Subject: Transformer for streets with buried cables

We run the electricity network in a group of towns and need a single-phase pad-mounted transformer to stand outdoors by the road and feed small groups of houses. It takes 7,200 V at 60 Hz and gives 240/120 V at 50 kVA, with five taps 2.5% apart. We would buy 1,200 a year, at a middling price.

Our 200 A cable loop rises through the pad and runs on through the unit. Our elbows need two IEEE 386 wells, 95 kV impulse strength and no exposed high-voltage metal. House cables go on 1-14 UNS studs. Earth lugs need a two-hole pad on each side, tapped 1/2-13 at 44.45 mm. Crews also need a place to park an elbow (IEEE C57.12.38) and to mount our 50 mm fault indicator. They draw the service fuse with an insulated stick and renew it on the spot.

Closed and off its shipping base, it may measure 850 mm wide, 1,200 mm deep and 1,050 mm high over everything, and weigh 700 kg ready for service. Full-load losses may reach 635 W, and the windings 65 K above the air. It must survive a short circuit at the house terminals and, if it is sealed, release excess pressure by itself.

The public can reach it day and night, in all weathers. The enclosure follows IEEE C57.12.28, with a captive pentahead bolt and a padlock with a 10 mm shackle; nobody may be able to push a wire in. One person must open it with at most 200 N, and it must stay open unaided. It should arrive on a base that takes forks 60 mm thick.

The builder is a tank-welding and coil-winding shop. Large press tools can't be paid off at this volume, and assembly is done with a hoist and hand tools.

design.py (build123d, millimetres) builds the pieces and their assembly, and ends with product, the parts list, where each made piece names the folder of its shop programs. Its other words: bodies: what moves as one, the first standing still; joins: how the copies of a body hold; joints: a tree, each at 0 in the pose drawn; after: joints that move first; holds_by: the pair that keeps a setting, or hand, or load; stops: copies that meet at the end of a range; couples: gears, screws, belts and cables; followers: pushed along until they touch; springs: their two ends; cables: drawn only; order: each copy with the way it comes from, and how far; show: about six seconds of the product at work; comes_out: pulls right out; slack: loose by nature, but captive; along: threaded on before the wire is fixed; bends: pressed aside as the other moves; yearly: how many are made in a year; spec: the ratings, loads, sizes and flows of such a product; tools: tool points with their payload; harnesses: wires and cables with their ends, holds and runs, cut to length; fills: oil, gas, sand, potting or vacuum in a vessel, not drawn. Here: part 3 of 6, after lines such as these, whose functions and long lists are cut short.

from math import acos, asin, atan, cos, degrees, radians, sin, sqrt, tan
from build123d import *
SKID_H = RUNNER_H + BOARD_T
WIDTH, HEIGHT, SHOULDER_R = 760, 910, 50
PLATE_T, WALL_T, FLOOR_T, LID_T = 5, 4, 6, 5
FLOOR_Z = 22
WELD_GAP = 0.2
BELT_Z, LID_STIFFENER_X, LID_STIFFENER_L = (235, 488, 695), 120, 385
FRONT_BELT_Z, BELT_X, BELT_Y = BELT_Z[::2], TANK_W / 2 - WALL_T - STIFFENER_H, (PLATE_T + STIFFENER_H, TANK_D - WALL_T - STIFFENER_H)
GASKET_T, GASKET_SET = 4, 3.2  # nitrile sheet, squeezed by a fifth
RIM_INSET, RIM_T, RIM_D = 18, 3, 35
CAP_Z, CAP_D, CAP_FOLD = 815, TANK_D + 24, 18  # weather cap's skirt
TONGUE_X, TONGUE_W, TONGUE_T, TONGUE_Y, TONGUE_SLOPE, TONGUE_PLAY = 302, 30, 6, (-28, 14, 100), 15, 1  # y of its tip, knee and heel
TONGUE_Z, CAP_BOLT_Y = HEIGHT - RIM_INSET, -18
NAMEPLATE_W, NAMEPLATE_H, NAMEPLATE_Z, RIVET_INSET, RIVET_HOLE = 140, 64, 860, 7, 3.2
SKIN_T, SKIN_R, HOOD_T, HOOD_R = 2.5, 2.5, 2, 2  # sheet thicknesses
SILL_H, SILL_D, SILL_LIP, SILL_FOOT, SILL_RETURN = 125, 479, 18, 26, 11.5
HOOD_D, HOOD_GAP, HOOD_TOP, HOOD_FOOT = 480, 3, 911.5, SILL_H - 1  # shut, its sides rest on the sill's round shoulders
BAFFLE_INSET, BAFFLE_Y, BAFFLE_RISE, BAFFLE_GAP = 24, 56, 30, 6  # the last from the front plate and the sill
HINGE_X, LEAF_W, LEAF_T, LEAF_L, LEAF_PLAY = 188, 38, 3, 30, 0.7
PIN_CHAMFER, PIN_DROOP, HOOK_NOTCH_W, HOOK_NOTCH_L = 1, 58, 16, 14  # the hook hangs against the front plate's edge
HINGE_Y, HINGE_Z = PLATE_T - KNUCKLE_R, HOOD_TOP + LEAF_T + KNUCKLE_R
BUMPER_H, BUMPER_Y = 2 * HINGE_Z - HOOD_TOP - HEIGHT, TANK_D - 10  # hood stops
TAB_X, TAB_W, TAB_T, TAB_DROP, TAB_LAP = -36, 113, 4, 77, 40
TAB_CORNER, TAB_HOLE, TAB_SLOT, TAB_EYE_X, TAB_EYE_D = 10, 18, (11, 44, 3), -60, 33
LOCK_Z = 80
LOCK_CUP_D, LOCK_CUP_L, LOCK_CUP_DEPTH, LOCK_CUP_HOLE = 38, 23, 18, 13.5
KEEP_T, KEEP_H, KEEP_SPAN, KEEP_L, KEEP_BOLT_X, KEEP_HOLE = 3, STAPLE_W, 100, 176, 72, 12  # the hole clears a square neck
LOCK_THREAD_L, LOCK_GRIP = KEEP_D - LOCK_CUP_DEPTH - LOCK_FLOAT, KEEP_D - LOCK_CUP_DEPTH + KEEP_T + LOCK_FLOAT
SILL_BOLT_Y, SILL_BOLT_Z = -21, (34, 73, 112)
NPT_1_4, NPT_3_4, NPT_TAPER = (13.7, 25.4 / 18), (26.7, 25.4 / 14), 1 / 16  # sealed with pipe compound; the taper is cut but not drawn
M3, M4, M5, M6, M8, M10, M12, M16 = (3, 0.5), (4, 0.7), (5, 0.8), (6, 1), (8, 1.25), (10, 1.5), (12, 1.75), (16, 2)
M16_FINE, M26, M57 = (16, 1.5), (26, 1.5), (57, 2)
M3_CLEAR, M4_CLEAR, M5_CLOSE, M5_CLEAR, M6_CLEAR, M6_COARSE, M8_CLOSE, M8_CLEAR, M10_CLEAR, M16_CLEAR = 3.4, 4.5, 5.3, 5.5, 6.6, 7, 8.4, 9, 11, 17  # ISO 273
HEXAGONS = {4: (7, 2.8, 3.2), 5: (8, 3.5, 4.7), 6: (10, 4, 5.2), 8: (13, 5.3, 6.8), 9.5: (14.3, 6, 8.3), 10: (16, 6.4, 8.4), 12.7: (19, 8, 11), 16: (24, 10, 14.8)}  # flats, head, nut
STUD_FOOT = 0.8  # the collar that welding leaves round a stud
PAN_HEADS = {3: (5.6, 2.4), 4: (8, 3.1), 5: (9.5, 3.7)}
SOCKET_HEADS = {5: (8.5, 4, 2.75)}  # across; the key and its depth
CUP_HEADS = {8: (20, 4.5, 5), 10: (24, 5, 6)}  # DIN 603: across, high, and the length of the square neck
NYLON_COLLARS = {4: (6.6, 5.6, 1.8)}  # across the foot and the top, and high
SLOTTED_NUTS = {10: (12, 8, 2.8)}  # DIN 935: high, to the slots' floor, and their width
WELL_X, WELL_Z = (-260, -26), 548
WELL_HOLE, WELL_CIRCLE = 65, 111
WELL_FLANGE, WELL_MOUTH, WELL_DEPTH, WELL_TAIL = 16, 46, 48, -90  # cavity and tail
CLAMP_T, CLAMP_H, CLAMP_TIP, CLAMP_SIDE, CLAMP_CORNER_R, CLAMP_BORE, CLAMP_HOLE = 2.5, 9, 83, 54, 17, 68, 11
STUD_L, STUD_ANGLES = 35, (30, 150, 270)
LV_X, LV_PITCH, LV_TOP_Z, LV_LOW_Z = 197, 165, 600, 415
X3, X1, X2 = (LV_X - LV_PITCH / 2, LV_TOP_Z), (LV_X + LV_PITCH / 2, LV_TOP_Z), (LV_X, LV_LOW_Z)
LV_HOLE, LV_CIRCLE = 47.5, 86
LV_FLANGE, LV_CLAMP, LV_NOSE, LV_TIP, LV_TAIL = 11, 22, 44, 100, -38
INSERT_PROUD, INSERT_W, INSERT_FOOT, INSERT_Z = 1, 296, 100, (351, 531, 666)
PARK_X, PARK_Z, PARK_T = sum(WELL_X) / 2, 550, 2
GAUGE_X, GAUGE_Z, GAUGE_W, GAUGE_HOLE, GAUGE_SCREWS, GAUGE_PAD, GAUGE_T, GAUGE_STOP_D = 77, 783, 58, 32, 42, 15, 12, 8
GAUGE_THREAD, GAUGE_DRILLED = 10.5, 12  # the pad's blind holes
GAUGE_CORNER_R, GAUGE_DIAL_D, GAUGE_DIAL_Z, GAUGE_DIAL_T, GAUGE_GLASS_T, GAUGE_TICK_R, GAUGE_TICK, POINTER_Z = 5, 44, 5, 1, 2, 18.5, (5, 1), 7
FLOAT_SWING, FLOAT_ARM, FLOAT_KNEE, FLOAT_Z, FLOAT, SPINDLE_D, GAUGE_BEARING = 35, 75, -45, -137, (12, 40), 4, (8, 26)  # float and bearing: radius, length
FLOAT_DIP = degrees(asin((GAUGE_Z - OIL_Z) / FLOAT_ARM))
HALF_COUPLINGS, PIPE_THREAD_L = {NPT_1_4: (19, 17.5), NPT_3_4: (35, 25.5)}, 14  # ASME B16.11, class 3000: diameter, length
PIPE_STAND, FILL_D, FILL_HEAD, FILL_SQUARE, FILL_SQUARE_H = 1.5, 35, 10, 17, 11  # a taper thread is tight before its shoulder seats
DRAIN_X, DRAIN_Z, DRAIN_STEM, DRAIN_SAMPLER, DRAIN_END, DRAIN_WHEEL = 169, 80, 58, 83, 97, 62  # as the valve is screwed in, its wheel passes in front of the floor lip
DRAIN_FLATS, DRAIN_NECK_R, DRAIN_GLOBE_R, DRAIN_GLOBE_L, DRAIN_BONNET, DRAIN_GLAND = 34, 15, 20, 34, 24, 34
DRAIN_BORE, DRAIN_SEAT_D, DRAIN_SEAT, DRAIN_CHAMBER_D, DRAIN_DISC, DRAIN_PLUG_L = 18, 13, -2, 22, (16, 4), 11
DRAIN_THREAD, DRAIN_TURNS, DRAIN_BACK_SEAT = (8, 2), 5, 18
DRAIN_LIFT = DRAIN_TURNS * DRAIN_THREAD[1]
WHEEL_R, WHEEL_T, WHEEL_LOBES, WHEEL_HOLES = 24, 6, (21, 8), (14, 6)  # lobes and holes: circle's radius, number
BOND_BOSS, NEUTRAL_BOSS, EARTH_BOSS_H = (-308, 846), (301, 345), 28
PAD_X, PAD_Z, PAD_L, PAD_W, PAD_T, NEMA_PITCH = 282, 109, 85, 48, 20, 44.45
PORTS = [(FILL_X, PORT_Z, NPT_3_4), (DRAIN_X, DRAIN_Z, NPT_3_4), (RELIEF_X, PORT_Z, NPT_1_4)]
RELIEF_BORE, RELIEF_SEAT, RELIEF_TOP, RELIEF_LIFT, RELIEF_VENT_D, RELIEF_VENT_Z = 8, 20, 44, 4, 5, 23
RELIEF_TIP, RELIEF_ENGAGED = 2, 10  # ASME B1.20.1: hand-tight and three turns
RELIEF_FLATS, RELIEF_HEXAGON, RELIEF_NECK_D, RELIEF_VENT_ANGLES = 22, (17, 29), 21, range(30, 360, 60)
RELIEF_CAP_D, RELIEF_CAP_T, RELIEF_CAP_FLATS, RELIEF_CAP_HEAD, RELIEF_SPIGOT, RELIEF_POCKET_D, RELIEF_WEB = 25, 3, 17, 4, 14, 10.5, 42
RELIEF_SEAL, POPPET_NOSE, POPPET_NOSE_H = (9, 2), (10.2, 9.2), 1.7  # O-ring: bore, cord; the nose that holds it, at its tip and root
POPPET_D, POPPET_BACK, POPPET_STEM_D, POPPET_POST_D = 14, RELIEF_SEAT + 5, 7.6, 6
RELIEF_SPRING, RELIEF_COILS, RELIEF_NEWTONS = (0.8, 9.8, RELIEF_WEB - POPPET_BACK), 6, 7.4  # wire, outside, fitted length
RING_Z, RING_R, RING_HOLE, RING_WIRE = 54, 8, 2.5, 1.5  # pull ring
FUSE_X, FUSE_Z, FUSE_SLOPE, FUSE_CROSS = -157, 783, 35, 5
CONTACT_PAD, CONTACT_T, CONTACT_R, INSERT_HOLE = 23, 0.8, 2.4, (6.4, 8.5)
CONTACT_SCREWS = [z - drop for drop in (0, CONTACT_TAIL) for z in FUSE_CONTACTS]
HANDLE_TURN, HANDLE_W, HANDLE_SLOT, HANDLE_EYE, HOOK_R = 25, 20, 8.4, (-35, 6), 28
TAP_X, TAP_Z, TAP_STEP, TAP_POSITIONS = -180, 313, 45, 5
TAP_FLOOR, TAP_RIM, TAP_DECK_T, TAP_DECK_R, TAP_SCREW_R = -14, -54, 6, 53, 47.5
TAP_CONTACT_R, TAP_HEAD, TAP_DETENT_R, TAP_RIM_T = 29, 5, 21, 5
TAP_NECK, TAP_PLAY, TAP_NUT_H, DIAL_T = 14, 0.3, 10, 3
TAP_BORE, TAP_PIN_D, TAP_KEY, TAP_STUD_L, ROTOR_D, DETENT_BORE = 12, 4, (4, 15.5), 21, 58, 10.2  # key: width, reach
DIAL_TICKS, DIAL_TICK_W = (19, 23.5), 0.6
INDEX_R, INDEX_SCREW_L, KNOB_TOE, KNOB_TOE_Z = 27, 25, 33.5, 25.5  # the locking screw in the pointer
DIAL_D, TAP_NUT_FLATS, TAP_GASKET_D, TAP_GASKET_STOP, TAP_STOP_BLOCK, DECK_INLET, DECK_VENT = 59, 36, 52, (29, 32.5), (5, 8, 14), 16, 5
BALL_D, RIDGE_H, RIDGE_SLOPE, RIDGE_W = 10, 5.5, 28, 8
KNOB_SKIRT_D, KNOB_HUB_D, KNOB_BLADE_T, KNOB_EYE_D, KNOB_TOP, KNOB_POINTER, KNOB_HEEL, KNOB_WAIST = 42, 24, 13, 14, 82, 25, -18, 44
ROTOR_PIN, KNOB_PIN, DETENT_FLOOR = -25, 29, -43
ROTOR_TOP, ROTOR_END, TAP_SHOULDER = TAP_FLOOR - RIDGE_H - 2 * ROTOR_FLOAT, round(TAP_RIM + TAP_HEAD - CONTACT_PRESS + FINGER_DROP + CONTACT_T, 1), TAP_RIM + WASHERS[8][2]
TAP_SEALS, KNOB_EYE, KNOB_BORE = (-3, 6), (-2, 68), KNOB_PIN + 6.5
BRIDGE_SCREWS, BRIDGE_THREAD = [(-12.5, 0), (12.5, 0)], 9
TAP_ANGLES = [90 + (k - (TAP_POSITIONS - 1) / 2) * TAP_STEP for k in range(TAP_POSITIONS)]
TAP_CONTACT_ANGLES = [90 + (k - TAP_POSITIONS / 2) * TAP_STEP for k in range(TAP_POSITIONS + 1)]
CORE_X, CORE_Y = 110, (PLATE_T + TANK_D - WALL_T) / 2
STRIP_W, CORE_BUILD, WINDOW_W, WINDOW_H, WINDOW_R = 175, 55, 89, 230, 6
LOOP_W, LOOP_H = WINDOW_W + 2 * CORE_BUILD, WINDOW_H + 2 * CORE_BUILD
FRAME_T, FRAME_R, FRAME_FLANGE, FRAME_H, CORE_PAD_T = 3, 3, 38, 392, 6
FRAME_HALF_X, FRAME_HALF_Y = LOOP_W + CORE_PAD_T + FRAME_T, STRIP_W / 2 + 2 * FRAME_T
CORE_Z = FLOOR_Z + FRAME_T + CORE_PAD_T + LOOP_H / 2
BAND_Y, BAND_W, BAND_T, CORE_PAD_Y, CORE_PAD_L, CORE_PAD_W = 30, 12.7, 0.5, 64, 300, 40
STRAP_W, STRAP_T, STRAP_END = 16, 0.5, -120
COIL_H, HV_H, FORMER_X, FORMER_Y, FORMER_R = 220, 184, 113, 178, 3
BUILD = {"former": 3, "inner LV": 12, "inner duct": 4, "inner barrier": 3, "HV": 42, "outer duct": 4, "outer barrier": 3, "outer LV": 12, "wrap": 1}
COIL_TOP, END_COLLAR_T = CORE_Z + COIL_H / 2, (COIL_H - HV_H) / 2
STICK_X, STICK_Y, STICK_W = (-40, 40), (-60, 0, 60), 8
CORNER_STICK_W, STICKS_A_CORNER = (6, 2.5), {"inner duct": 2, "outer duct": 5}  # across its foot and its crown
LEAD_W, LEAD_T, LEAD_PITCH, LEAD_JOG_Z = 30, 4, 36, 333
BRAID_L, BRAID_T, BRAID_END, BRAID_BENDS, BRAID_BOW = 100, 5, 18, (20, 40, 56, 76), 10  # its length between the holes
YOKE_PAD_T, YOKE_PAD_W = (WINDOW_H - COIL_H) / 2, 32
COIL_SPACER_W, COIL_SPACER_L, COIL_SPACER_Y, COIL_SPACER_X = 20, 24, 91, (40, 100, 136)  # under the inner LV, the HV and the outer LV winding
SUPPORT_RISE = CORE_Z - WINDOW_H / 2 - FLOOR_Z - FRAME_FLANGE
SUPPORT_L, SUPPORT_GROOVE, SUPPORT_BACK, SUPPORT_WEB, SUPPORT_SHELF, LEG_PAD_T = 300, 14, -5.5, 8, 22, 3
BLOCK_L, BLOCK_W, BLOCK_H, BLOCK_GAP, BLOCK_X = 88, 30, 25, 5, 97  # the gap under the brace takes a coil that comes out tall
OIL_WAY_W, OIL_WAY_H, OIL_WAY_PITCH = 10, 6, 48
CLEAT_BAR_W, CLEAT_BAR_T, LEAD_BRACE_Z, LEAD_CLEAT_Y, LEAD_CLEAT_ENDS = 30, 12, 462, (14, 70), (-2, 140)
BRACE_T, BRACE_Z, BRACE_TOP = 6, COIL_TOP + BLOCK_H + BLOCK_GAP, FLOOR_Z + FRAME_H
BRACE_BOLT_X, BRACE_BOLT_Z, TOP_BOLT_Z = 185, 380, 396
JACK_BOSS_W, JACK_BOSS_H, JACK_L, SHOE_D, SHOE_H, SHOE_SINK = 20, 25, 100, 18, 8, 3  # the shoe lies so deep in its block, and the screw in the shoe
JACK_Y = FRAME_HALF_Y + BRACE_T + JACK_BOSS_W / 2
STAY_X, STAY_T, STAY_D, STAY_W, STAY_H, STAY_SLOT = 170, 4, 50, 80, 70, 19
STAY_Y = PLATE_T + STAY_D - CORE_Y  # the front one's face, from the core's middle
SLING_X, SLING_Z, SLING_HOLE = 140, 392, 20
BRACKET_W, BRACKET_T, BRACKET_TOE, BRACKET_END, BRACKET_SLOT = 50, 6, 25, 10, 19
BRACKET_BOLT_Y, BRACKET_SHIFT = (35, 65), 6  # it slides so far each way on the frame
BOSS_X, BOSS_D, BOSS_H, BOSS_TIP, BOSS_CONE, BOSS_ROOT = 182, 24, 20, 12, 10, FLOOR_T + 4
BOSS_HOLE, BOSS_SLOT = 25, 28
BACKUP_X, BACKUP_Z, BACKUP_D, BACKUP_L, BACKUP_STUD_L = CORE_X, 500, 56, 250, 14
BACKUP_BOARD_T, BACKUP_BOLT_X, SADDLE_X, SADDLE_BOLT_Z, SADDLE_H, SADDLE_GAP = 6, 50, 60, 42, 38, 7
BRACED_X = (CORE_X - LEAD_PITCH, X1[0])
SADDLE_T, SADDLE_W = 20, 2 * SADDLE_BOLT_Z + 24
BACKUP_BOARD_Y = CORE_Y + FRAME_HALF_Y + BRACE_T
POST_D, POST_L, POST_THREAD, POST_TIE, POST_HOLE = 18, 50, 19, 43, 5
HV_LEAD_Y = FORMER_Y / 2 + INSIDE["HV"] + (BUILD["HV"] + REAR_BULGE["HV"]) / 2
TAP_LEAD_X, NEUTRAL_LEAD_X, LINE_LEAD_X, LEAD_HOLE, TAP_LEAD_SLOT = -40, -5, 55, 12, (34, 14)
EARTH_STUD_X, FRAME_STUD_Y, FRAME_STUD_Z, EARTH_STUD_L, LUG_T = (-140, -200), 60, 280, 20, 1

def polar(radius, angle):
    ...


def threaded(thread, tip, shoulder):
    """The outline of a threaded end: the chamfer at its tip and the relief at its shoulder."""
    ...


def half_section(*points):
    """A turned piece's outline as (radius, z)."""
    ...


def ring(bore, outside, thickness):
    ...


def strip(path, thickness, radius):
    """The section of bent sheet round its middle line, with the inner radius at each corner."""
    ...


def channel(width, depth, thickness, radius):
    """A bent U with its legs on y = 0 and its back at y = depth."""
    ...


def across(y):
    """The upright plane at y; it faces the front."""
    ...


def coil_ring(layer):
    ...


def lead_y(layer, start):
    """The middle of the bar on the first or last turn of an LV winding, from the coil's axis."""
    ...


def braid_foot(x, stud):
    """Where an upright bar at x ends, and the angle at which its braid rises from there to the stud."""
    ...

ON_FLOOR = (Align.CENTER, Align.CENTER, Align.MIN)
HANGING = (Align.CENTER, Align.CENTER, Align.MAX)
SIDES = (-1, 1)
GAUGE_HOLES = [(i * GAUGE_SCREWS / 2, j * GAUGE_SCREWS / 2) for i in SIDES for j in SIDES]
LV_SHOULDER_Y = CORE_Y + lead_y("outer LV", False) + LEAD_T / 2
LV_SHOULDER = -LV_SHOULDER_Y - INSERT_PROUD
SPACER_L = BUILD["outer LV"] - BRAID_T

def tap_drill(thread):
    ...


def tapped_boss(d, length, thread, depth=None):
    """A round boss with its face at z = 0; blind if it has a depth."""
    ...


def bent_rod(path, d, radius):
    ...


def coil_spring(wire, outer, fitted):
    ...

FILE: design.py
def make_tap_dial():
    """The index plate: keyed to the body, with a notch for the knob's locking screw at each position."""
    with BuildPart() as dial:
        with BuildSketch():
            Circle(DIAL_D / 2)
            Circle(M26[0] / 2 + 0.25, mode=Mode.SUBTRACT)
            Rectangle(TAP_KEY[0] + 0.2, TAP_KEY[1] + 0.5, align=(Align.CENTER, Align.MAX), mode=Mode.SUBTRACT)
            with PolarLocations(DIAL_D / 2, TAP_POSITIONS, TAP_ANGLES[0], TAP_POSITIONS * TAP_STEP):
                SlotCenterToCenter(DIAL_D - 2 * INDEX_R, M5_CLEAR, mode=Mode.SUBTRACT)
        extrude(amount=DIAL_T)
        with BuildSketch(Plane.XY.offset(DIAL_T)):
            with PolarLocations(sum(DIAL_TICKS) / 2, TAP_POSITIONS, TAP_ANGLES[0], TAP_POSITIONS * TAP_STEP):
                Rectangle(DIAL_TICKS[1] - DIAL_TICKS[0], DIAL_TICK_W)
        extrude(amount=-0.3, mode=Mode.SUBTRACT)
    return dial.part


def make_tap_knob(drilled=True):
    """A pointer blade with an eye for the line worker's stick."""
    foot, skirt, hub = TAP_NECK + TAP_PLAY, KNOB_SKIRT_D / 2, KNOB_HUB_D / 2
    with BuildPart() as knob:
        revolve(half_section((0, foot), (skirt, foot), (skirt - 1, foot + 6), (hub + 0.5, foot + 8), (hub, KNOB_PIN + 9), (0, KNOB_PIN + 11)), Axis.Z)
        with BuildSketch(Plane.YZ) as blade:
            Polygon((KNOB_HEEL, foot + 2), (KNOB_POINTER, foot + 2), (hub, KNOB_WAIST), (hub, KNOB_TOP), (2 * KNOB_EYE[0] - hub, KNOB_TOP), align=None)
            fillet(blade.vertices().group_by(Axis.Y)[-1], hub)
            with Locations((0, foot + 2)):
                Rectangle(KNOB_TOE, KNOB_TOE_Z - foot - 2, align=Align.MIN)
        extrude(amount=KNOB_BLADE_T / 2, both=True, taper=2)
        with Locations([Plane((0, *KNOB_EYE), z_dir=(side, 0, 0)) for side in SIDES]):
            Cone(KNOB_EYE_D / 2, KNOB_EYE_D / 2 + 0.5, KNOB_BLADE_T / 2 + 0.5, align=ON_FLOOR, mode=Mode.SUBTRACT)
        Cylinder(TAP_BORE / 2, KNOB_BORE, align=ON_FLOOR, mode=Mode.SUBTRACT)
        if drilled:
            with Locations(Plane((0, 0, KNOB_PIN), z_dir=(1, 0, 0))):
                Hole(TAP_PIN_D / 2)
            with Locations((0, INDEX_R)):
                Hole(INSERT_HOLE[0] / 2)
    return knob.part


# Valves, plugs and gauge

def make_relief_body():
    """Gas passes from the bore over the flat seat to a vent in each flat."""
    thread, (shoulder, neck), r = NPT_1_4[0] / 2, RELIEF_HEXAGON, RELIEF_NECK_D / 2
    with BuildPart() as body:
        revolve(half_section((0, RELIEF_TIP), (thread - 1.4, RELIEF_TIP), (thread, RELIEF_TIP + 1.4), (thread, shoulder), (r, shoulder), (r + 3, shoulder + 1.5),
                             (r + 3, neck - 1.5), (r, neck), (r, RELIEF_TOP), (0, RELIEF_TOP)), Axis.Z)
        with BuildSketch():
            RegularPolygon(RELIEF_FLATS / 2, 6, major_radius=False)
        extrude(amount=RELIEF_TOP, mode=Mode.INTERSECT)
        with Locations((0, 0, RELIEF_TOP)):
            Hole(RELIEF_BORE / 2)
            Hole(tap_drill(M16_FINE) / 2, RELIEF_TOP - RELIEF_SEAT)
            Hole(M16_FINE[0] / 2, RELIEF_SPIGOT + 3)
        with Locations([Plane((0, 0, RELIEF_VENT_Z), z_dir=polar(1, angle)) for angle in RELIEF_VENT_ANGLES]):
            Cylinder(RELIEF_VENT_D / 2, RELIEF_FLATS, align=ON_FLOOR, mode=Mode.SUBTRACT)
    return body.part


def make_relief_poppet():
    """It lifts at 69 kPa on the 11.7 mm line of its O-ring; its shoulder meets the cap with the vents wide open."""
    (tip, root), r, stem, post = (d / 2 for d in POPPET_NOSE), POPPET_D / 2, POPPET_STEM_D / 2, POPPET_POST_D / 2 - 0.05
    face, shoulder, top = RELIEF_SEAT + POPPET_NOSE_H, RELIEF_WEB - RELIEF_LIFT, RING_Z + 3.5
    with BuildPart() as poppet:
        revolve(half_section((0, RELIEF_SEAT), (tip, RELIEF_SEAT), (tip, RELIEF_SEAT + 0.2), (root, RELIEF_SEAT + 0.9), (root, face), (r, face), (r, POPPET_BACK - 0.5),
                             (r - 0.5, POPPET_BACK), (stem, POPPET_BACK), (stem, shoulder), (post, shoulder), (post, top - 0.5), (post - 0.5, top), (0, top)), Axis.Z)
        with Locations(Plane((0, 0, RING_Z), z_dir=(1, 0, 0))):
            Hole(RING_HOLE / 2)
    return poppet.part


def make_relief_cap():
    """Seats the spring and guides the poppet."""
    r, tip, top = RELIEF_CAP_D / 2, RELIEF_TOP - RELIEF_SPIGOT, RELIEF_TOP + RELIEF_CAP_T
    with BuildPart() as cap:
        revolve(half_section((0, tip), *threaded(M16_FINE, tip, RELIEF_TOP), (r - 0.5, RELIEF_TOP), (r, RELIEF_TOP + 0.5), (r, top - 0.5), (r - 0.5, top), (0, top)), Axis.Z)
        with BuildSketch(Plane.XY.offset(top)):
            RegularPolygon(RELIEF_CAP_FLATS / 2, 6, major_radius=False)
        extrude(amount=RELIEF_CAP_HEAD)
        Cylinder(RELIEF_POCKET_D / 2, RELIEF_WEB, align=ON_FLOOR, mode=Mode.SUBTRACT)
        with Locations((0, 0, top)):
            Hole(POPPET_POST_D / 2)
    return cap.part


def make_relief_spring():
    return coil_spring(*RELIEF_SPRING)


def make_fill_plug():
    r, tip = FILL_D / 2, 1 - PIPE_THREAD_L - PIPE_STAND
    with BuildPart() as plug:
        revolve(half_section((0, tip), *threaded(NPT_3_4, tip, 0), (r - 0.5, 0), (r, 0.5), (r, FILL_HEAD - 1.5), (r - 1.5, FILL_HEAD), (0, FILL_HEAD)), Axis.Z)
        with Locations((0, 0, FILL_HEAD)):
            Box(FILL_SQUARE, FILL_SQUARE, FILL_SQUARE_H, align=ON_FLOOR)
    return plug.part


def make_gauge_pad():
    """Its screw holes are blind, so that nothing passes the gasket."""
    with BuildPart() as pad:
        with BuildSketch():
            RectangleRounded(GAUGE_W, GAUGE_W, GAUGE_CORNER_R)
        extrude(amount=GAUGE_PAD)
        Hole(GAUGE_HOLE / 2)
        with Locations([(x, y, GAUGE_PAD) for x, y in GAUGE_HOLES]):
            Hole(M5[0] / 2, GAUGE_THREAD)
            Hole(tap_drill(M5) / 2, GAUGE_DRILLED)
    return pad.part


def make_gauge_gasket():
    with BuildPart() as gasket:
        with BuildSketch():
            RectangleRounded(GAUGE_W, GAUGE_W, GAUGE_CORNER_R)
        extrude(amount=GASKET_T)
        Hole(GAUGE_HOLE / 2)
        with Locations(GAUGE_HOLES):
            Hole(M8_CLOSE / 2)
    return gasket.part


def make_gauge_stop():
    """In a hole of the gasket; the gauge is drawn down onto it."""
    return ring(M5_CLOSE, GAUGE_STOP_D, GASKET_SET)


def make_gauge_case():
    with BuildPart() as case:
        with BuildSketch():
            RectangleRounded(GAUGE_W, GAUGE_W, GAUGE_CORNER_R)
        extrude(amount=GAUGE_T)
        fillet(case.edges().group_by(Axis.Z)[-1], 1.5)
        Cylinder(*GAUGE_BEARING, align=HANGING)
        with Locations((0, 0, GAUGE_T)):
            CounterBoreHole((SPINDLE_D + 0.1) / 2, GAUGE_DIAL_D / 2, GAUGE_T - GAUGE_DIAL_Z)
        with Locations(GAUGE_HOLES):
            Hole(M5_CLEAR / 2)
    return case.part


def make_gauge_dial():
    with BuildPart() as dial:
        add(ring(SPINDLE_D + 1, GAUGE_DIAL_D, GAUGE_DIAL_T))
        with BuildSketch(Plane.XY.offset(GAUGE_DIAL_T)):
            with PolarLocations(GAUGE_TICK_R, 3, 180 - FLOAT_SWING, 3 * FLOAT_SWING):
                Rectangle(*GAUGE_TICK)
        extrude(amount=-0.3, mode=Mode.SUBTRACT)
    return dial.part


def make_gauge_glass():
    with BuildPart() as glass:
        Cylinder(GAUGE_DIAL_D / 2, GAUGE_GLASS_T, align=HANGING)
    return glass.part


def make_gauge_float():
    crank = polar(FLOAT_ARM, -FLOAT_DIP)
    with BuildPart() as rotor:  # pointer, spindle, arm and float turn as one
        add(bent_rod([(0, 0, POINTER_Z), (0, 0, FLOAT_KNEE), (*crank, FLOAT_KNEE - FLOAT_ARM), (*crank, FLOAT_Z - 3)], SPINDLE_D, 10))
        with BuildSketch(Plane.XY.offset(POINTER_Z)):
            Polygon((-18, 0), (0, -4), (14, -2), (14, 2), (0, 4), align=None)
            Circle(5)
        extrude(amount=1)
        with Locations((*crank, FLOAT_Z)):
            Cylinder(*FLOAT, align=HANGING)
    return rotor.part


def drain_passage():
    """From the inlet under the seat, up through it into the disc's chamber, and on to the outlet and the sampler."""
    inlet, outlet, under = DRAIN_STEM - DRAIN_GLOBE_L / 2, DRAIN_STEM + DRAIN_GLOBE_L / 2, DRAIN_SEAT - 9
    with BuildPart() as passage:
        Cylinder(DRAIN_BORE / 2, inlet + 2, align=ON_FLOOR)
        with BuildSketch(Plane.YZ):
            Polygon((0, inlet - 6), (-4, inlet + 6), (under + 6, DRAIN_STEM), (under - 5, DRAIN_STEM), (under - 5, inlet + 8), (-6, inlet - 6), align=None)
            Polygon((DRAIN_SEAT + 1, DRAIN_STEM), (12, DRAIN_STEM), (12, outlet - 4), (6, outlet + 4), (-6, outlet + 4), (DRAIN_SEAT + 1, outlet - 5), align=None)
        extrude(amount=DRAIN_SEAT_D / 2 - 0.5, both=True)
        with Locations(Plane((0, under - 5, DRAIN_STEM), z_dir=(0, 1, 0))):
            Cylinder(DRAIN_SEAT_D / 2, DRAIN_GLOBE_R, align=ON_FLOOR)
        with Locations(Plane((0, DRAIN_SEAT, DRAIN_STEM), z_dir=(0, 1, 0))):
            Cylinder(DRAIN_CHAMBER_D / 2, DRAIN_BACK_SEAT - DRAIN_SEAT, align=ON_FLOOR)
            Cylinder(DRAIN_THREAD[0] / 2, DRAIN_WHEEL, align=ON_FLOOR)
        with Locations((0, 0, DRAIN_END)):
            Cylinder(DRAIN_BORE / 2, DRAIN_END - outlet + 2, align=HANGING)
            Cylinder(NPT_3_4[0] / 2, DRAIN_PLUG_L + 1, align=HANGING)
        with Locations(Plane((0, 0, DRAIN_SAMPLER), z_dir=(1, 0, 0))):
            Cylinder(1.5, DRAIN_FLATS, align=ON_FLOOR)
    return passage.part


def make_drain_valve():
    """3/4 NPT globe valve with a capped sampler at its side."""
    inlet, outlet, thread = DRAIN_STEM - DRAIN_GLOBE_L / 2, DRAIN_STEM + DRAIN_GLOBE_L / 2, NPT_3_4[0] / 2
    sampler_nut, sampler_end, nozzle_end = 23, 46, 55
    with BuildPart() as valve:
        revolve(half_section((0, 1), (thread, 1), (thread, PIPE_THREAD_L), (DRAIN_NECK_R, PIPE_THREAD_L), (DRAIN_NECK_R, inlet), (DRAIN_GLOBE_R, inlet + 7),
                             (DRAIN_GLOBE_R, outlet - 7), (DRAIN_NECK_R, outlet), (DRAIN_NECK_R, DRAIN_END), (0, DRAIN_END)), Axis.Z)
        fillet(valve.edges().filter_by(GeomType.CIRCLE).group_by(SortBy.RADIUS)[-1], 12)
        for start, end in ((PIPE_THREAD_L, inlet - 2), (outlet + 1, DRAIN_END)):
            with BuildSketch(Plane.XY.offset(start)) as flats:
                RegularPolygon(DRAIN_FLATS / 2, 6, major_radius=False, rotation=30)
                fillet(flats.vertices(), 2)
            extrude(amount=end - start)
        with Locations(Plane((0, 0, DRAIN_SAMPLER), z_dir=(1, 0, 0))):
            Cylinder(6, sampler_end, align=ON_FLOOR)
            Cylinder(4, nozzle_end, align=ON_FLOOR)
            with Locations((0, 0, sampler_nut)):
                add(hexagon(19, 17))
        with Locations(Plane((0, 0, DRAIN_STEM), z_dir=(0, 1, 0))):
            Cylinder(DRAIN_CHAMBER_D / 2 + 2.5, DRAIN_BONNET, align=ON_FLOOR)
            with Locations((0, 0, DRAIN_BONNET)):
                add(hexagon(27, DRAIN_GLAND - DRAIN_BONNET))
            with Locations((0, 0, DRAIN_GLAND)):
                add(hexagon(17, 12))
        add(drain_passage(), mode=Mode.SUBTRACT)
    return valve.part


def make_drain_plug():
    with BuildPart() as plug:
        with Locations((0, 0, PIPE_STAND)):
            Cylinder(NPT_3_4[0] / 2, DRAIN_PLUG_L + PIPE_STAND, align=HANGING)
            Box(14, 14, 9, align=ON_FLOOR)
        chamfer(plug.edges().group_by(Axis.Z)[-1], 1)
    return plug.part


def make_drain_wheel():
    """Hand wheel, rising stem and disc; fully open, the disc's collar meets the back seat."""
    (disc_d, disc_t), collar = DRAIN_DISC, DRAIN_BACK_SEAT - DRAIN_LIFT
    with BuildPart() as wheel:
        with BuildSketch(Plane.XY.offset(DRAIN_WHEEL)):
            Circle(WHEEL_R)
            with PolarLocations(*WHEEL_LOBES):
                Circle(6.5)
            with PolarLocations(*WHEEL_HOLES):
                Circle(5, mode=Mode.SUBTRACT)
        extrude(amount=WHEEL_T / 2, both=True)
        with Locations((0, 0, DRAIN_SEAT)):
            Cylinder(DRAIN_THREAD[0] / 2, DRAIN_WHEEL - DRAIN_SEAT, align=ON_FLOOR)
            Cylinder(DRAIN_THREAD[0] / 2 + 1.5, collar - DRAIN_SEAT, align=ON_FLOOR)
            Cylinder(disc_d / 2, disc_t, align=ON_FLOOR)
        with Locations((0, 0, DRAIN_WHEEL + WHEEL_T / 2)):
            add(hexagon(10, 5))
    return wheel.part


# Core, coil and frame

def make_core_loop():
    with BuildPart() as loop:  # turns of strip with stepped joints, drawn solid
        with BuildSketch(Plane.XZ):
            RectangleRounded(LOOP_W, LOOP_H, WINDOW_R + CORE_BUILD)
            RectangleRounded(WINDOW_W, WINDOW_H, WINDOW_R, mode=Mode.SUBTRACT)
        extrude(amount=STRIP_W / 2, both=True)
    return loop.part


def make_core_band():
    with BuildPart() as band:
        with BuildSketch(Plane.XZ):
            RectangleRounded(2 * (LOOP_W + BAND_T), LOOP_H + 2 * BAND_T, WINDOW_R + CORE_BUILD + BAND_T)
            RectangleRounded(2 * LOOP_W, LOOP_H, WINDOW_R + CORE_BUILD, mode=Mode.SUBTRACT)
        extrude(amount=BAND_W / 2, both=True)
    return band.part


def make_core_earth_strap():
    """Spot-welded to the top of each loop and bolted to an upright."""
    x, low, bolt = FRAME_HALF_X - FRAME_T - STRAP_T / 2, STRAP_T / 2, TOP_BOLT_Z - CORE_Z - LOOP_H / 2
    with BuildPart() as strap:
        extrude(Plane.XZ * strip([(STRAP_END, low), (x, low), (x, bolt + STRAP_W / 2)], STRAP_T, 2 * STRAP_T), STRAP_W / 2, both=True)
        with Locations(Plane((x, 0, bolt), z_dir=(1, 0, 0))):
            Hole(M6_CLEAR / 2)
    return strap.part


def make_core_pad():
    """Those beside the core are picked by thickness, so that it is tight between the uprights."""
    with BuildPart() as pad:
        Box(CORE_PAD_L, CORE_PAD_W, CORE_PAD_T, align=ON_FLOOR)
    return pad.part


def make_yoke_pad():
    """Lies between a yoke and the end of the HV winding; on both sides of it the oil ducts stay open."""
    with BuildPart() as pad:
        Box(YOKE_PAD_W, STRIP_W, YOKE_PAD_T)
    return pad.part


def make_coil_spacer():
    """Lies wholly on the support's shelf, under the end of one winding; between the spacers oil enters the ducts."""
    with BuildPart() as spacer:
        with BuildSketch():
            RectangleRounded(COIL_SPACER_W, COIL_SPACER_L, 3, align=(Align.CENTER, Align.MIN))
        extrude(amount=-YOKE_PAD_T)
    return spacer.part


def make_leg_pad():
    """Lies between the coil and an outer leg of the core."""
    with BuildPart() as pad:
        Box(COIL_H - 4, STRIP_W, LEG_PAD_T, align=ON_FLOOR)
    return pad.part


def coil_layer(layer, height=COIL_H, leads=()):
    with BuildPart() as tube:
        with BuildSketch():
            add(coil_ring(layer))
            for x, start in leads:
                with Locations((x, lead_y(layer, start))):
                    Rectangle(LEAD_W + 0.4, LEAD_T, mode=Mode.SUBTRACT)
        extrude(amount=height / 2, both=True)
    return tube.part


def make_coil_former():
    return coil_layer("former")


def make_inner_lv_winding():
    """16 turns of 200 x 0.6 copper foil between cuffed paper."""
    return coil_layer("inner LV", leads=[(-LEAD_PITCH, True), (0, False)])


def make_inner_barrier():
    return coil_layer("inner barrier")


def make_hv_winding():
    """1008 turns of 2.24 enamelled copper in 14 layers of 72, with 0.5 of epoxy-dotted paper between layers, which runs on past their ends.
    Six taps lie 24 turns apart near its earthed end, with the break between the third and the fourth; 960 turns at the middle position.
    The line end is in the innermost layer; the outermost, at the earthed end, lies open to the oil of the outer duct."""
    return coil_layer("HV", HV_H)


def make_outer_barrier():
    return coil_layer("outer barrier")


def make_outer_lv_winding():
    """16 turns, in series with the inner winding at X2."""
    return coil_layer("outer LV", leads=[(0, True), (LEAD_PITCH, False)])


def make_coil_wrap():
    return coil_layer("wrap")


def make_end_collar():
    with BuildPart() as collar:
        with BuildSketch():
            add(coil_ring("HV"))
            with Locations((NEUTRAL_LEAD_X, HV_LEAD_Y), (LINE_LEAD_X, HV_LEAD_Y)):
                Circle(LEAD_HOLE / 2, mode=Mode.SUBTRACT)
            with Locations((TAP_LEAD_X, HV_LEAD_Y)):
                SlotOverall(*TAP_LEAD_SLOT, mode=Mode.SUBTRACT)
        extrude(amount=END_COLLAR_T)
    return collar.part


def make_duct_stick():
    with BuildPart() as stick:
        Box(STICK_W, BUILD["inner duct"], COIL_H)
    return stick.part


def make_corner_stick():
    """Keeps a duct open where the winding's tension bears; bevelled, so that the next layer bends over it."""
    foot, crown = (w / 2 for w in CORNER_STICK_W)
    with BuildPart() as stick:
        with BuildSketch():
            Polygon((0, -foot), (BUILD["inner duct"], -crown), (BUILD["inner duct"], crown), (0, foot), align=None)
        extrude(amount=COIL_H / 2, both=True)
    return stick.part


def lv_lead(x, winding_y, end_y, way, stud, braced=False):
    """A bar that lies along the foil's end, steps forward to end_y if it must, and runs by way and then upright to the braid of its stud."""
    foot, knee = CORE_Z - COIL_H / 2 + 10, LEAD_JOG_Z + 12
    stepped = abs(winding_y - end_y) > LEAD_T
    end, _ = braid_foot(way[-1][0] if way else x, stud)
    with BuildPart() as lead:
        with BuildSketch(across(end_y)):
            add(strip([(x, knee if stepped else foot), *way, end], LEAD_W, 6))
            with Locations(end):
                Circle(LEAD_W / 2)
                Circle(M10_CLEAR / 2, mode=Mode.SUBTRACT)
            if braced:
                with Locations((end[0], LEAD_BRACE_Z)):
                    Circle(M6_CLEAR / 2, mode=Mode.SUBTRACT)
        extrude(amount=LEAD_T / 2, both=True)
        if stepped:
            step = strip([(winding_y, foot), (winding_y, LEAD_JOG_Z), (end_y, LEAD_JOG_Z), (end_y, knee)], LEAD_T, LEAD_T)
            extrude(Plane.YZ.offset(x) * step, LEAD_W / 2, both=True)
    return lead.part


def make_x3_lead():
    return lv_lead(CORE_X - LEAD_PITCH, CORE_Y + lead_y("inner LV", True), CORE_Y + lead_y("outer LV", False), [], X3, braced=True)


def make_inner_x2_lead():
    return lv_lead(CORE_X, CORE_Y + lead_y("inner LV", False), CORE_Y + lead_y("outer LV", True) + LEAD_T, [], X2)


def make_outer_x2_lead():
    y = CORE_Y + lead_y("outer LV", True)
    return lv_lead(CORE_X, y, y, [], X2)


def make_x1_lead():
    x, y = CORE_X + LEAD_PITCH, CORE_Y + lead_y("outer LV", False)
    return lv_lead(x, y, y, [(x, LEAD_JOG_Z), (X1[0], LV_LOW_Z - 25)], X1, braced=True)

def make_lv_braid():
    """From a bar to its stud; its bow takes up the coil's tolerances and movement."""
    path = [(-LEAD_W / 2, 0), *zip(BRAID_BENDS, (0, -BRAID_BOW, -BRAID_BOW, 0)), (BRAID_L + BRAID_END, 0)]
    with BuildPart() as braid:  # woven wire between pressed ends, drawn solid
        extrude(Plane.XZ * strip(path, BRAID_T, 2 * BRAID_T), LEAD_W / 2, both=True)
        Hole(M10_CLEAR / 2)
        with Locations((BRAID_L, 0)):
            Hole(M16_CLEAR / 2)
    return braid.part


def cleat_bar(ends, holes):
    with BuildPart() as bar:
        with Locations((sum(ends) / 2, 0)):
            Box(ends[1] - ends[0], CLEAT_BAR_W, CLEAT_BAR_T, align=HANGING)
        with Locations([(x, 0) for x in holes]):
            Hole(M6_CLEAR / 2)
    return bar.part


def make_lead_brace():
    """Ties the X1 and X3 leads together against the force of a short circuit."""
    return cleat_bar((BRACED_X[0] - 25, BRACED_X[1] + 25), BRACED_X)


def make_lead_cleat():
    """Holds the tap leads off the frame."""
    return cleat_bar(LEAD_CLEAT_ENDS, LEAD_CLEAT_Y)


def frame_section():
    with BuildSketch() as section:
        with Locations(Pos(0, FRAME_FLANGE) * Rot(0, 0, 180)):
            add(channel(2 * FRAME_HALF_Y, FRAME_FLANGE, FRAME_T, FRAME_R))
    return section.sketch


def make_frame_base():
    """A channel under the core; its web runs on between the uprights' flanges."""
    with BuildPart() as base:
        extrude(Plane.YZ * frame_section(), FRAME_HALF_X - FRAME_T, both=True)
        with GridLocations(2 * FRAME_HALF_X, 2 * FRAME_HALF_Y, 2, 2):
            Box(2 * (FRAME_FLANGE + WELD_GAP), 2 * (2 * FRAME_T + FRAME_R), FRAME_FLANGE, align=ON_FLOOR, mode=Mode.SUBTRACT)
        with BuildSketch():  # a hole and a slot for the floor's two bosses
            with Locations((-BOSS_X, 0)):
                Circle(BOSS_HOLE / 2)
            with Locations((BOSS_X, 0)):
                SlotOverall(BOSS_SLOT, BOSS_HOLE)
        extrude(amount=FRAME_T, mode=Mode.SUBTRACT)
    return base.part


def make_frame_upright():
    with BuildPart() as upright:
        extrude(frame_section(), FRAME_H)
        with Locations(Plane((0, FRAME_HALF_X - BRACE_BOLT_X, BRACE_BOLT_Z - FLOOR_Z), z_dir=(1, 0, 0))):
            Hole(M10_CLEAR / 2)
        with Locations([Plane((x, 0, TOP_BOLT_Z - FLOOR_Z), z_dir=(0, 1, 0)) for x in BRACKET_BOLT_Y]):
            Hole(M10_CLEAR / 2)
        with Locations([Plane((-x, 0, TOP_BOLT_Z - FLOOR_Z), z_dir=(0, 1, 0)) for x in LEAD_CLEAT_Y]):  # for the lead cleat, or the core's earth strap
            Hole(M6_CLEAR / 2)
    return upright.part


def make_top_brace():
    """The two large holes take the sling's hooks."""
    with BuildPart() as brace:
        with BuildSketch(Plane.XZ):
            with Locations((0, BRACE_Z)):
                Rectangle(2 * FRAME_HALF_X, BRACE_TOP - BRACE_Z, align=(Align.CENTER, Align.MIN))
            with Locations([(side * BRACE_BOLT_X, BRACE_BOLT_Z) for side in SIDES]):
                Circle(M10_CLEAR / 2, mode=Mode.SUBTRACT)
            with Locations([(side * BACKUP_BOLT_X, TOP_BOLT_Z) for side in SIDES]):
                Circle(M10_CLEAR / 2, mode=Mode.SUBTRACT)
            with Locations([(side * SLING_X, SLING_Z) for side in SIDES]):
                Circle(SLING_HOLE / 2, mode=Mode.SUBTRACT)
        extrude(amount=BRACE_T / 2, both=True)
    return brace.part


def make_jack_boss():
    with BuildPart() as boss:
        Box(JACK_BOSS_W, JACK_BOSS_W, JACK_BOSS_H, align=HANGING)
        Hole(M10[0] / 2)
    return boss.part


def make_jack_shoe():
    """Spreads a jack screw's thrust on its block."""
    with BuildPart() as shoe:
        Cylinder(SHOE_D / 2, SHOE_H, align=HANGING)
        chamfer(shoe.edges().filter_by(GeomType.CIRCLE).sort_by(Axis.Z)[-1], 1)
        Hole(M10_CLEAR / 2, SHOE_SINK)
    return shoe.part


def make_coil_support():
    """A glass-resin angle, grooved to sit on the frame's flange; it keeps the coil's weight off the core."""
    foot = -SUPPORT_RISE - SUPPORT_GROOVE
    with BuildPart() as support:
        with BuildSketch(Plane.YZ):
            Polygon((SUPPORT_BACK, 0), (SUPPORT_BACK, foot), (SUPPORT_WEB, foot), (SUPPORT_WEB, -8), (SUPPORT_SHELF, -6), (SUPPORT_SHELF, 0), align=None)
            with Locations((-FRAME_T / 2, -SUPPORT_RISE)):
                Rectangle(FRAME_T + 0.2, SUPPORT_GROOVE, align=(Align.CENTER, Align.MAX), mode=Mode.SUBTRACT)
        extrude(amount=SUPPORT_L / 2, both=True)
    return support.part


def make_coil_block():
    """Lies across all three windings, over their spacers. Its jack screw is set to 2 kN (4 N m) once the coil is dry; the oil leaves by the two notches."""
    with BuildPart() as block:
        Box(BLOCK_L, BLOCK_W, BLOCK_H, align=ON_FLOOR)
        with Locations((0, 0, BLOCK_H)):
            Hole(SHOE_D / 2 + 0.25, SHOE_SINK)
        with GridLocations(OIL_WAY_PITCH, 0, 2, 1):
            Box(OIL_WAY_W, BLOCK_W, OIL_WAY_H, align=ON_FLOOR, mode=Mode.SUBTRACT)
    return block.part


def make_top_bracket():
    """From an upright to a brace on the tank, fitted once the frame stands on the floor; its two slots and the brace's take up the tank's errors in all three directions."""
    leg, foot = -FRAME_HALF_X - BRACKET_T / 2, STAY_Y + BRACKET_T / 2
    near, far = BRACKET_BOLT_Y
    with BuildPart() as bracket:
        extrude(strip([(leg, -BRACKET_END), (leg, foot), (BRACKET_TOE - STAY_X, foot)], BRACKET_T, BRACKET_T), BRACKET_W / 2, both=True)
        with BuildSketch(across(foot)):
            with Locations((-STAY_X, 0)):
                SlotOverall(BRACKET_SLOT, M10_CLEAR)
        with BuildSketch(Plane.YZ.offset(leg)):
            with Locations((-(near + far) / 2, 0)):
                SlotCenterToCenter(far - near + 2 * BRACKET_SHIFT, M10_CLEAR)
        extrude(amount=BRACKET_T, both=True, mode=Mode.SUBTRACT)
    return bracket.part


def make_fuse_board():
    low, top = TOP_BOLT_Z - BACKUP_Z - 18, SADDLE_BOLT_Z + 14
    with BuildPart() as board:
        with BuildSketch():
            with Locations((0, (low + top) / 2)):
                RectangleRounded(2 * SADDLE_X + 30, top - low, 6)
            with GridLocations(2 * SADDLE_X, 2 * SADDLE_BOLT_Z, 2, 2):
                Circle(M6_CLEAR / 2, mode=Mode.SUBTRACT)
            with Locations([(side * BACKUP_BOLT_X, TOP_BOLT_Z - BACKUP_Z) for side in SIDES]):
                Circle(M10_CLEAR / 2, mode=Mode.SUBTRACT)
        extrude(amount=-BACKUP_BOARD_T)
    return board.part


def make_fuse_saddle():
    """A slit collar round the backup fuse, which lies along x; its upper bolt draws it shut."""
    with BuildPart() as saddle:
        with BuildSketch(Plane.YZ):
            RectangleRounded(SADDLE_W, 2 * SADDLE_H, 4)
            Circle(BACKUP_D / 2, mode=Mode.SUBTRACT)
            Rectangle(SADDLE_W, SADDLE_GAP, align=(Align.MIN, Align.CENTER), mode=Mode.SUBTRACT)
        extrude(amount=SADDLE_T / 2, both=True)
        with GridLocations(0, 2 * SADDLE_BOLT_Z, 1, 2):
            Hole(M6_CLEAR / 2)
    return saddle.part


def make_lead_post():
    """Serves a saddle's lower bolt as its nut, and holds a lead off the frame by a tie through its tip."""
    with BuildPart() as post:
        add(tapped_boss(POST_D, POST_L, M6, POST_THREAD))
        with Locations(Plane((0, 0, -POST_TIE), z_dir=(1, 0, 0))):
            Hole(POST_HOLE / 2)
    return post.part


def make_backup_fuse():
    r, stud, end = BACKUP_D / 2, M6[0] / 2, BACKUP_L / 2
    half = [(0, end + BACKUP_STUD_L), (stud, end + BACKUP_STUD_L), (stud, end), (r - 4, end), (r, end - 4)]
    with BuildPart() as fuse:
        revolve(half_section(*[(r, -z) for r, z in half], *half[::-1]), Axis.Z)
    return fuse.part


# Standard parts

def hexagon(flats, height):
    corner, bevel = flats / sqrt(3), flats / 15
    with BuildPart() as prism:
        with BuildSketch():
            RegularPolygon(corner, 6)
        extrude(amount=height)
        revolve(half_section((0, 0), (0.48 * flats, 0), (1.03 * corner, bevel), (1.03 * corner, height - bevel), (0.48 * flats, height), (0, height)),
                Axis.Z, mode=Mode.INTERSECT)
    return prism.part


def hex_bolt(d, length):
    with BuildPart() as bolt:
        add(hexagon(*HEXAGONS[d][:2]))
        Cylinder(d / 2, length, align=HANGING)
    return bolt.part


def hex_nut(d):
    with BuildPart() as nut:
        add(hexagon(HEXAGONS[d][0], HEXAGONS[d][2]))
        Hole(d / 2)
    return nut.part


def half_coupling(thread):
    return tapped_boss(*HALF_COUPLINGS[thread], thread)


def nylon_nut(d):
    foot, top, height = NYLON_COLLARS[d]
    with BuildPart() as nut:
        add(hex_nut(d))
        with Locations((0, 0, HEXAGONS[d][2])):
            Cone(foot / 2, top / 2, height, align=ON_FLOOR)
        Hole(d / 2)
    return nut.part


def slotted_nut(d):
    height, floor, slot = SLOTTED_NUTS[d]
    with BuildPart() as nut:
        add(hexagon(HEXAGONS[d][0], height))
        Hole(d / 2)
        with Locations((0, 0, floor)), PolarLocations(0, 3):
            Box(slot, 2 * d, height, align=ON_FLOOR, mode=Mode.SUBTRACT)
    return nut.part


def round_head(d, length, head_d, head_h):
    with BuildPart() as screw:
        Cylinder(head_d / 2, head_h, align=ON_FLOOR)
        fillet(screw.edges().sort_by(Axis.Z)[-1], 0.6 * head_h)
        Cylinder(d / 2, length, align=HANGING)
    return screw.part


def pan_screw(d, length):
    with BuildPart() as screw:
        add(round_head(d, length, *PAN_HEADS[d]))
        with Locations((0, 0, PAN_HEADS[d][1])):
            for turn in (0, 90):
                Box(d, d / 5, d * 0.8, rotation=(0, 0, turn), mode=Mode.SUBTRACT)
    return screw.part


def carriage_bolt(d, length):
    *head, neck = CUP_HEADS[d]
    with BuildPart() as bolt:
        add(round_head(d, length, *head))
        Box(d, d, neck, align=HANGING)
    return bolt.part


def socket_screw(d, length):
    head, key, depth = SOCKET_HEADS[d]
    with BuildPart() as screw:
        Cylinder(head / 2, d, align=ON_FLOOR)
        Cylinder(d / 2, length, align=HANGING)
        with BuildSketch(Plane.XY.offset(d)):
            RegularPolygon(key / 2, 6, major_radius=False)
        extrude(amount=-depth, mode=Mode.SUBTRACT)
    return screw.part


def make_coach_screw():
    with BuildPart() as screw:
        revolve(half_section((0, -40), (1, -40), (4, -32), (4, 0), (11, 0), (11, 2), (0, 2)), Axis.Z)
        with Locations((0, 0, 2)):
            add(hexagon(13, 5.5))
    return screw.part


def make_rivet():
    with BuildPart() as rivet:
        revolve(half_section((0, -5.3), (1.5, -5), (2.6, -3.5), (1.5, -3.5), (1.5, 0), (2.6, 0), (1.5, 1.5), (0, 1.8)), Axis.Z)
    return rivet.part


def make_hood_bumper():
    with BuildPart() as bumper:
        Cone(12.6, 15, BUMPER_H, align=HANGING)
    return bumper.part


def plain_pin(d, length):
    with BuildPart() as pin:
        Cylinder(d / 2, length, align=ON_FLOOR)
        chamfer(pin.edges().sort_by(Axis.Z)[-1], d / 10)
    return pin.part


def weld_stud(d, length):
    with BuildPart() as stud:
        add(plain_pin(d, length))
        Cylinder(d / 2 + 0.75, STUD_FOOT, align=ON_FLOOR)
    return stud.part


def o_ring(bore, cord):
    with BuildPart() as seal:
        Torus((bore + cord) / 2, cord / 2)
    return seal.part


def make_detent_ball():
    with BuildPart() as ball:
        Sphere(BALL_D / 2)
    return ball.part


# Places in the product

BASE = Pos(0, 0, SKID_H)
FRONT, BACK, FLIP = Rot(90, 0, 0), Rot(-90, 0, 0), Rot(180, 0, 0)  # z to the front, to the back, downward


def at(x=0, y=0, z=0):
    return BASE * Pos(x, y, z)


def on_plate(x, z, out=0):
    return at(x, -out, z) * FRONT


def up(z):
    return Pos(0, 0, z)


def sideways(side):
    return Rot(0, 90 * side, 0)


HINGE = at(0, HINGE_Y, HINGE_Z)
HOOD = HINGE * FLIP * Pos(0, -HINGE_Y, -HINGE_Z)
HINGE_PINS = [HINGE * Pos(side * HINGE_X, 0, 0) * Rot(PIN_DROOP, 0, 0) * sideways(side) for side in SIDES]
LOCK = on_plate(TAB_EYE_X, LOCK_Z, SILL_D)
LOCK_TAIL = LOCK * up(-LOCK_CUP_DEPTH - LOCK_GRIP) * FLIP
KEEP_BOLTS = [on_plate(TAB_X + side * KEEP_BOLT_X, LOCK_Z, SILL_D) for side in SIDES]
KEEP_SEATS = [place * up(-SKIN_T - KEEP_T) * FLIP for place in KEEP_BOLTS]
WELLS = [on_plate(x, WELL_Z) for x in WELL_X]
BUSHINGS = [on_plate(x, z, INSERT_PROUD) for x, z in (X1, X2, X3)]
CLAMP_STUDS = [(place * Pos(*polar(circle / 2, angle)), seat) for places, circle, seat in ((WELLS, WELL_CIRCLE, WELL_FLANGE + CLAMP_T), (BUSHINGS, LV_CIRCLE, LV_CLAMP))
               for place in places for angle in STUD_ANGLES]
LV_SEATS = [place * up(LV_SHOULDER - spacer - BRAID_T) * FLIP for place, spacer in zip(BUSHINGS, (0, SPACER_L, 0))]
BRAIDS = [on_plate(*foot, -LV_SHOULDER_Y - spacer - BRAID_T / 2) * Rot(0, 0, angle)
          for x, stud, spacer in ((BRACED_X[1], X1, 0), (CORE_X, X2, SPACER_L), (BRACED_X[0], X3, 0)) for foot, angle in [braid_foot(x, stud)]]
# Each bolt of a braid: the place of its head, and the thickness that it grips
BRAID_BOLTS = [(place * up(BRAID_T / 2 + ahead * LEAD_T), BRAID_T + (ahead + behind) * LEAD_T) for place, (ahead, behind) in zip(BRAIDS, ((1, 0), (0, 2), (1, 0)))]
LOOP_BAR = on_plate(PARK_X, WELL_Z, WELL_TAIL) * FLIP
FUSE_PORT = on_plate(FUSE_X, FUSE_Z)
FUSE = FUSE_PORT * up(FUSE_CROSS) * Rot(-FUSE_SLOPE, 0, 0)
HOLDER = FUSE * Rot(0, 0, HANDLE_TURN)
FUSE_PADS = [FUSE * Pos(0, CONTACT_PAD, z) * BACK for z in CONTACT_SCREWS]
CONTACT_SEATS = [place * up(leaves * CONTACT_T) for place, leaves in zip(FUSE_PADS, (2, 2, 1, 1))]
TAP = on_plate(TAP_X, TAP_Z)
TAP_STUDS = [TAP * Pos(*polar(TAP_CONTACT_R, angle), TAP_RIM - TAP_DECK_T) * FLIP for angle in TAP_CONTACT_ANGLES]
INDEX = TAP * Pos(0, INDEX_R, KNOB_TOE_Z)
DETENTS = [TAP * Pos(0, side * TAP_DETENT_R) for side in SIDES]
BRIDGE_SEATS = [TAP * Pos(x, y, ROTOR_END - CONTACT_T) * FLIP for x, y in BRIDGE_SCREWS]
FILL_PORT, DRAIN_PORT, RELIEF_PORT = (on_plate(x, z, HALF_COUPLINGS[size][1] - PLATE_T) for x, z, size in PORTS)
RELIEF, DRAIN = RELIEF_PORT * up(-RELIEF_TIP - RELIEF_ENGAGED), DRAIN_PORT * up(-PIPE_THREAD_L)
GAUGE = on_plate(GAUGE_X, GAUGE_Z, GAUGE_PAD + GASKET_SET)
PAD_BOLTS = [on_plate(side * PAD_X + NEMA_PITCH / 2, PAD_Z, PAD_T) for side in SIDES]
COIL = at(CORE_X, CORE_Y, CORE_Z)
FRAME = at(CORE_X, CORE_Y, FLOOR_Z)
JACKS = [at(CORE_X + i * BLOCK_X, CORE_Y + j * JACK_Y) for j in SIDES for i in SIDES]
SHOES = [place * up(COIL_TOP + BLOCK_H - SHOE_SINK + SHOE_H) for place in JACKS]
STRAP_SEAT = at(CORE_X + FRAME_HALF_X - FRAME_T - STRAP_T, CORE_Y - LEAD_CLEAT_Y[0], TOP_BOLT_Z) * sideways(-1)
BRACKETS = [at(CORE_X, CORE_Y, TOP_BOLT_Z) * Rot(0, 0, turn) for turn in (0, 180)]
BRACKET_FEET = [place * Pos(-STAY_X, STAY_Y + BRACKET_T, 0) * BACK for place in BRACKETS]
BRACKET_LEGS = [place * Pos(-FRAME_HALF_X - BRACKET_T, -y, 0) * sideways(-1) for place in BRACKETS for y in BRACKET_BOLT_Y]
BACKUP_BOARD = on_plate(BACKUP_X, BACKUP_Z, -BACKUP_BOARD_Y)
BACKUP_ENDS = [BACKUP_BOARD * up(SADDLE_H) * sideways(side) * up(BACKUP_L / 2) for side in SIDES]
SADDLE_BOLTS = [BACKUP_BOARD * Pos(i * SADDLE_X, j * SADDLE_BOLT_Z) for i in SIDES for j in SIDES]
LEAD_POSTS = [place * up(-BACKUP_BOARD_T) for place in SADDLE_BOLTS[::2]]
# On the rear belt for the neutral and for the frame's earth, on the frame, and in the hood for the installer's bond to the boss on the plate
EARTH_STUDS = [*[at(x, BELT_Y[1], BELT_Z[1]) * FRONT for x in EARTH_STUD_X], at(CORE_X - FRAME_HALF_X, CORE_Y + FRAME_STUD_Y, FRAME_STUD_Z) * sideways(-1),
               HOOD * Pos(BOND_BOSS[0], -BAFFLE_Y - HOOD_T, HOOD_TOP - HOOD_T - BAFFLE_INSET / 2) * FRONT]
EARTH_LUGS = [place * up(STUD_FOOT + HEXAGONS[6][2]) for place in EARTH_STUDS]
NAMEPLATE = at(0, CAP_D, NAMEPLATE_Z) * BACK
SILL_BOLTS = [at(side * (WIDTH / 2 - RIM_INSET), SILL_BOLT_Y, z) * sideways(-side) for side in SIDES for z in SILL_BOLT_Z]
CAP_BOLTS = [at(side * TONGUE_X, CAP_BOLT_Y, TONGUE_Z - RIM_T) * FLIP for side in SIDES]
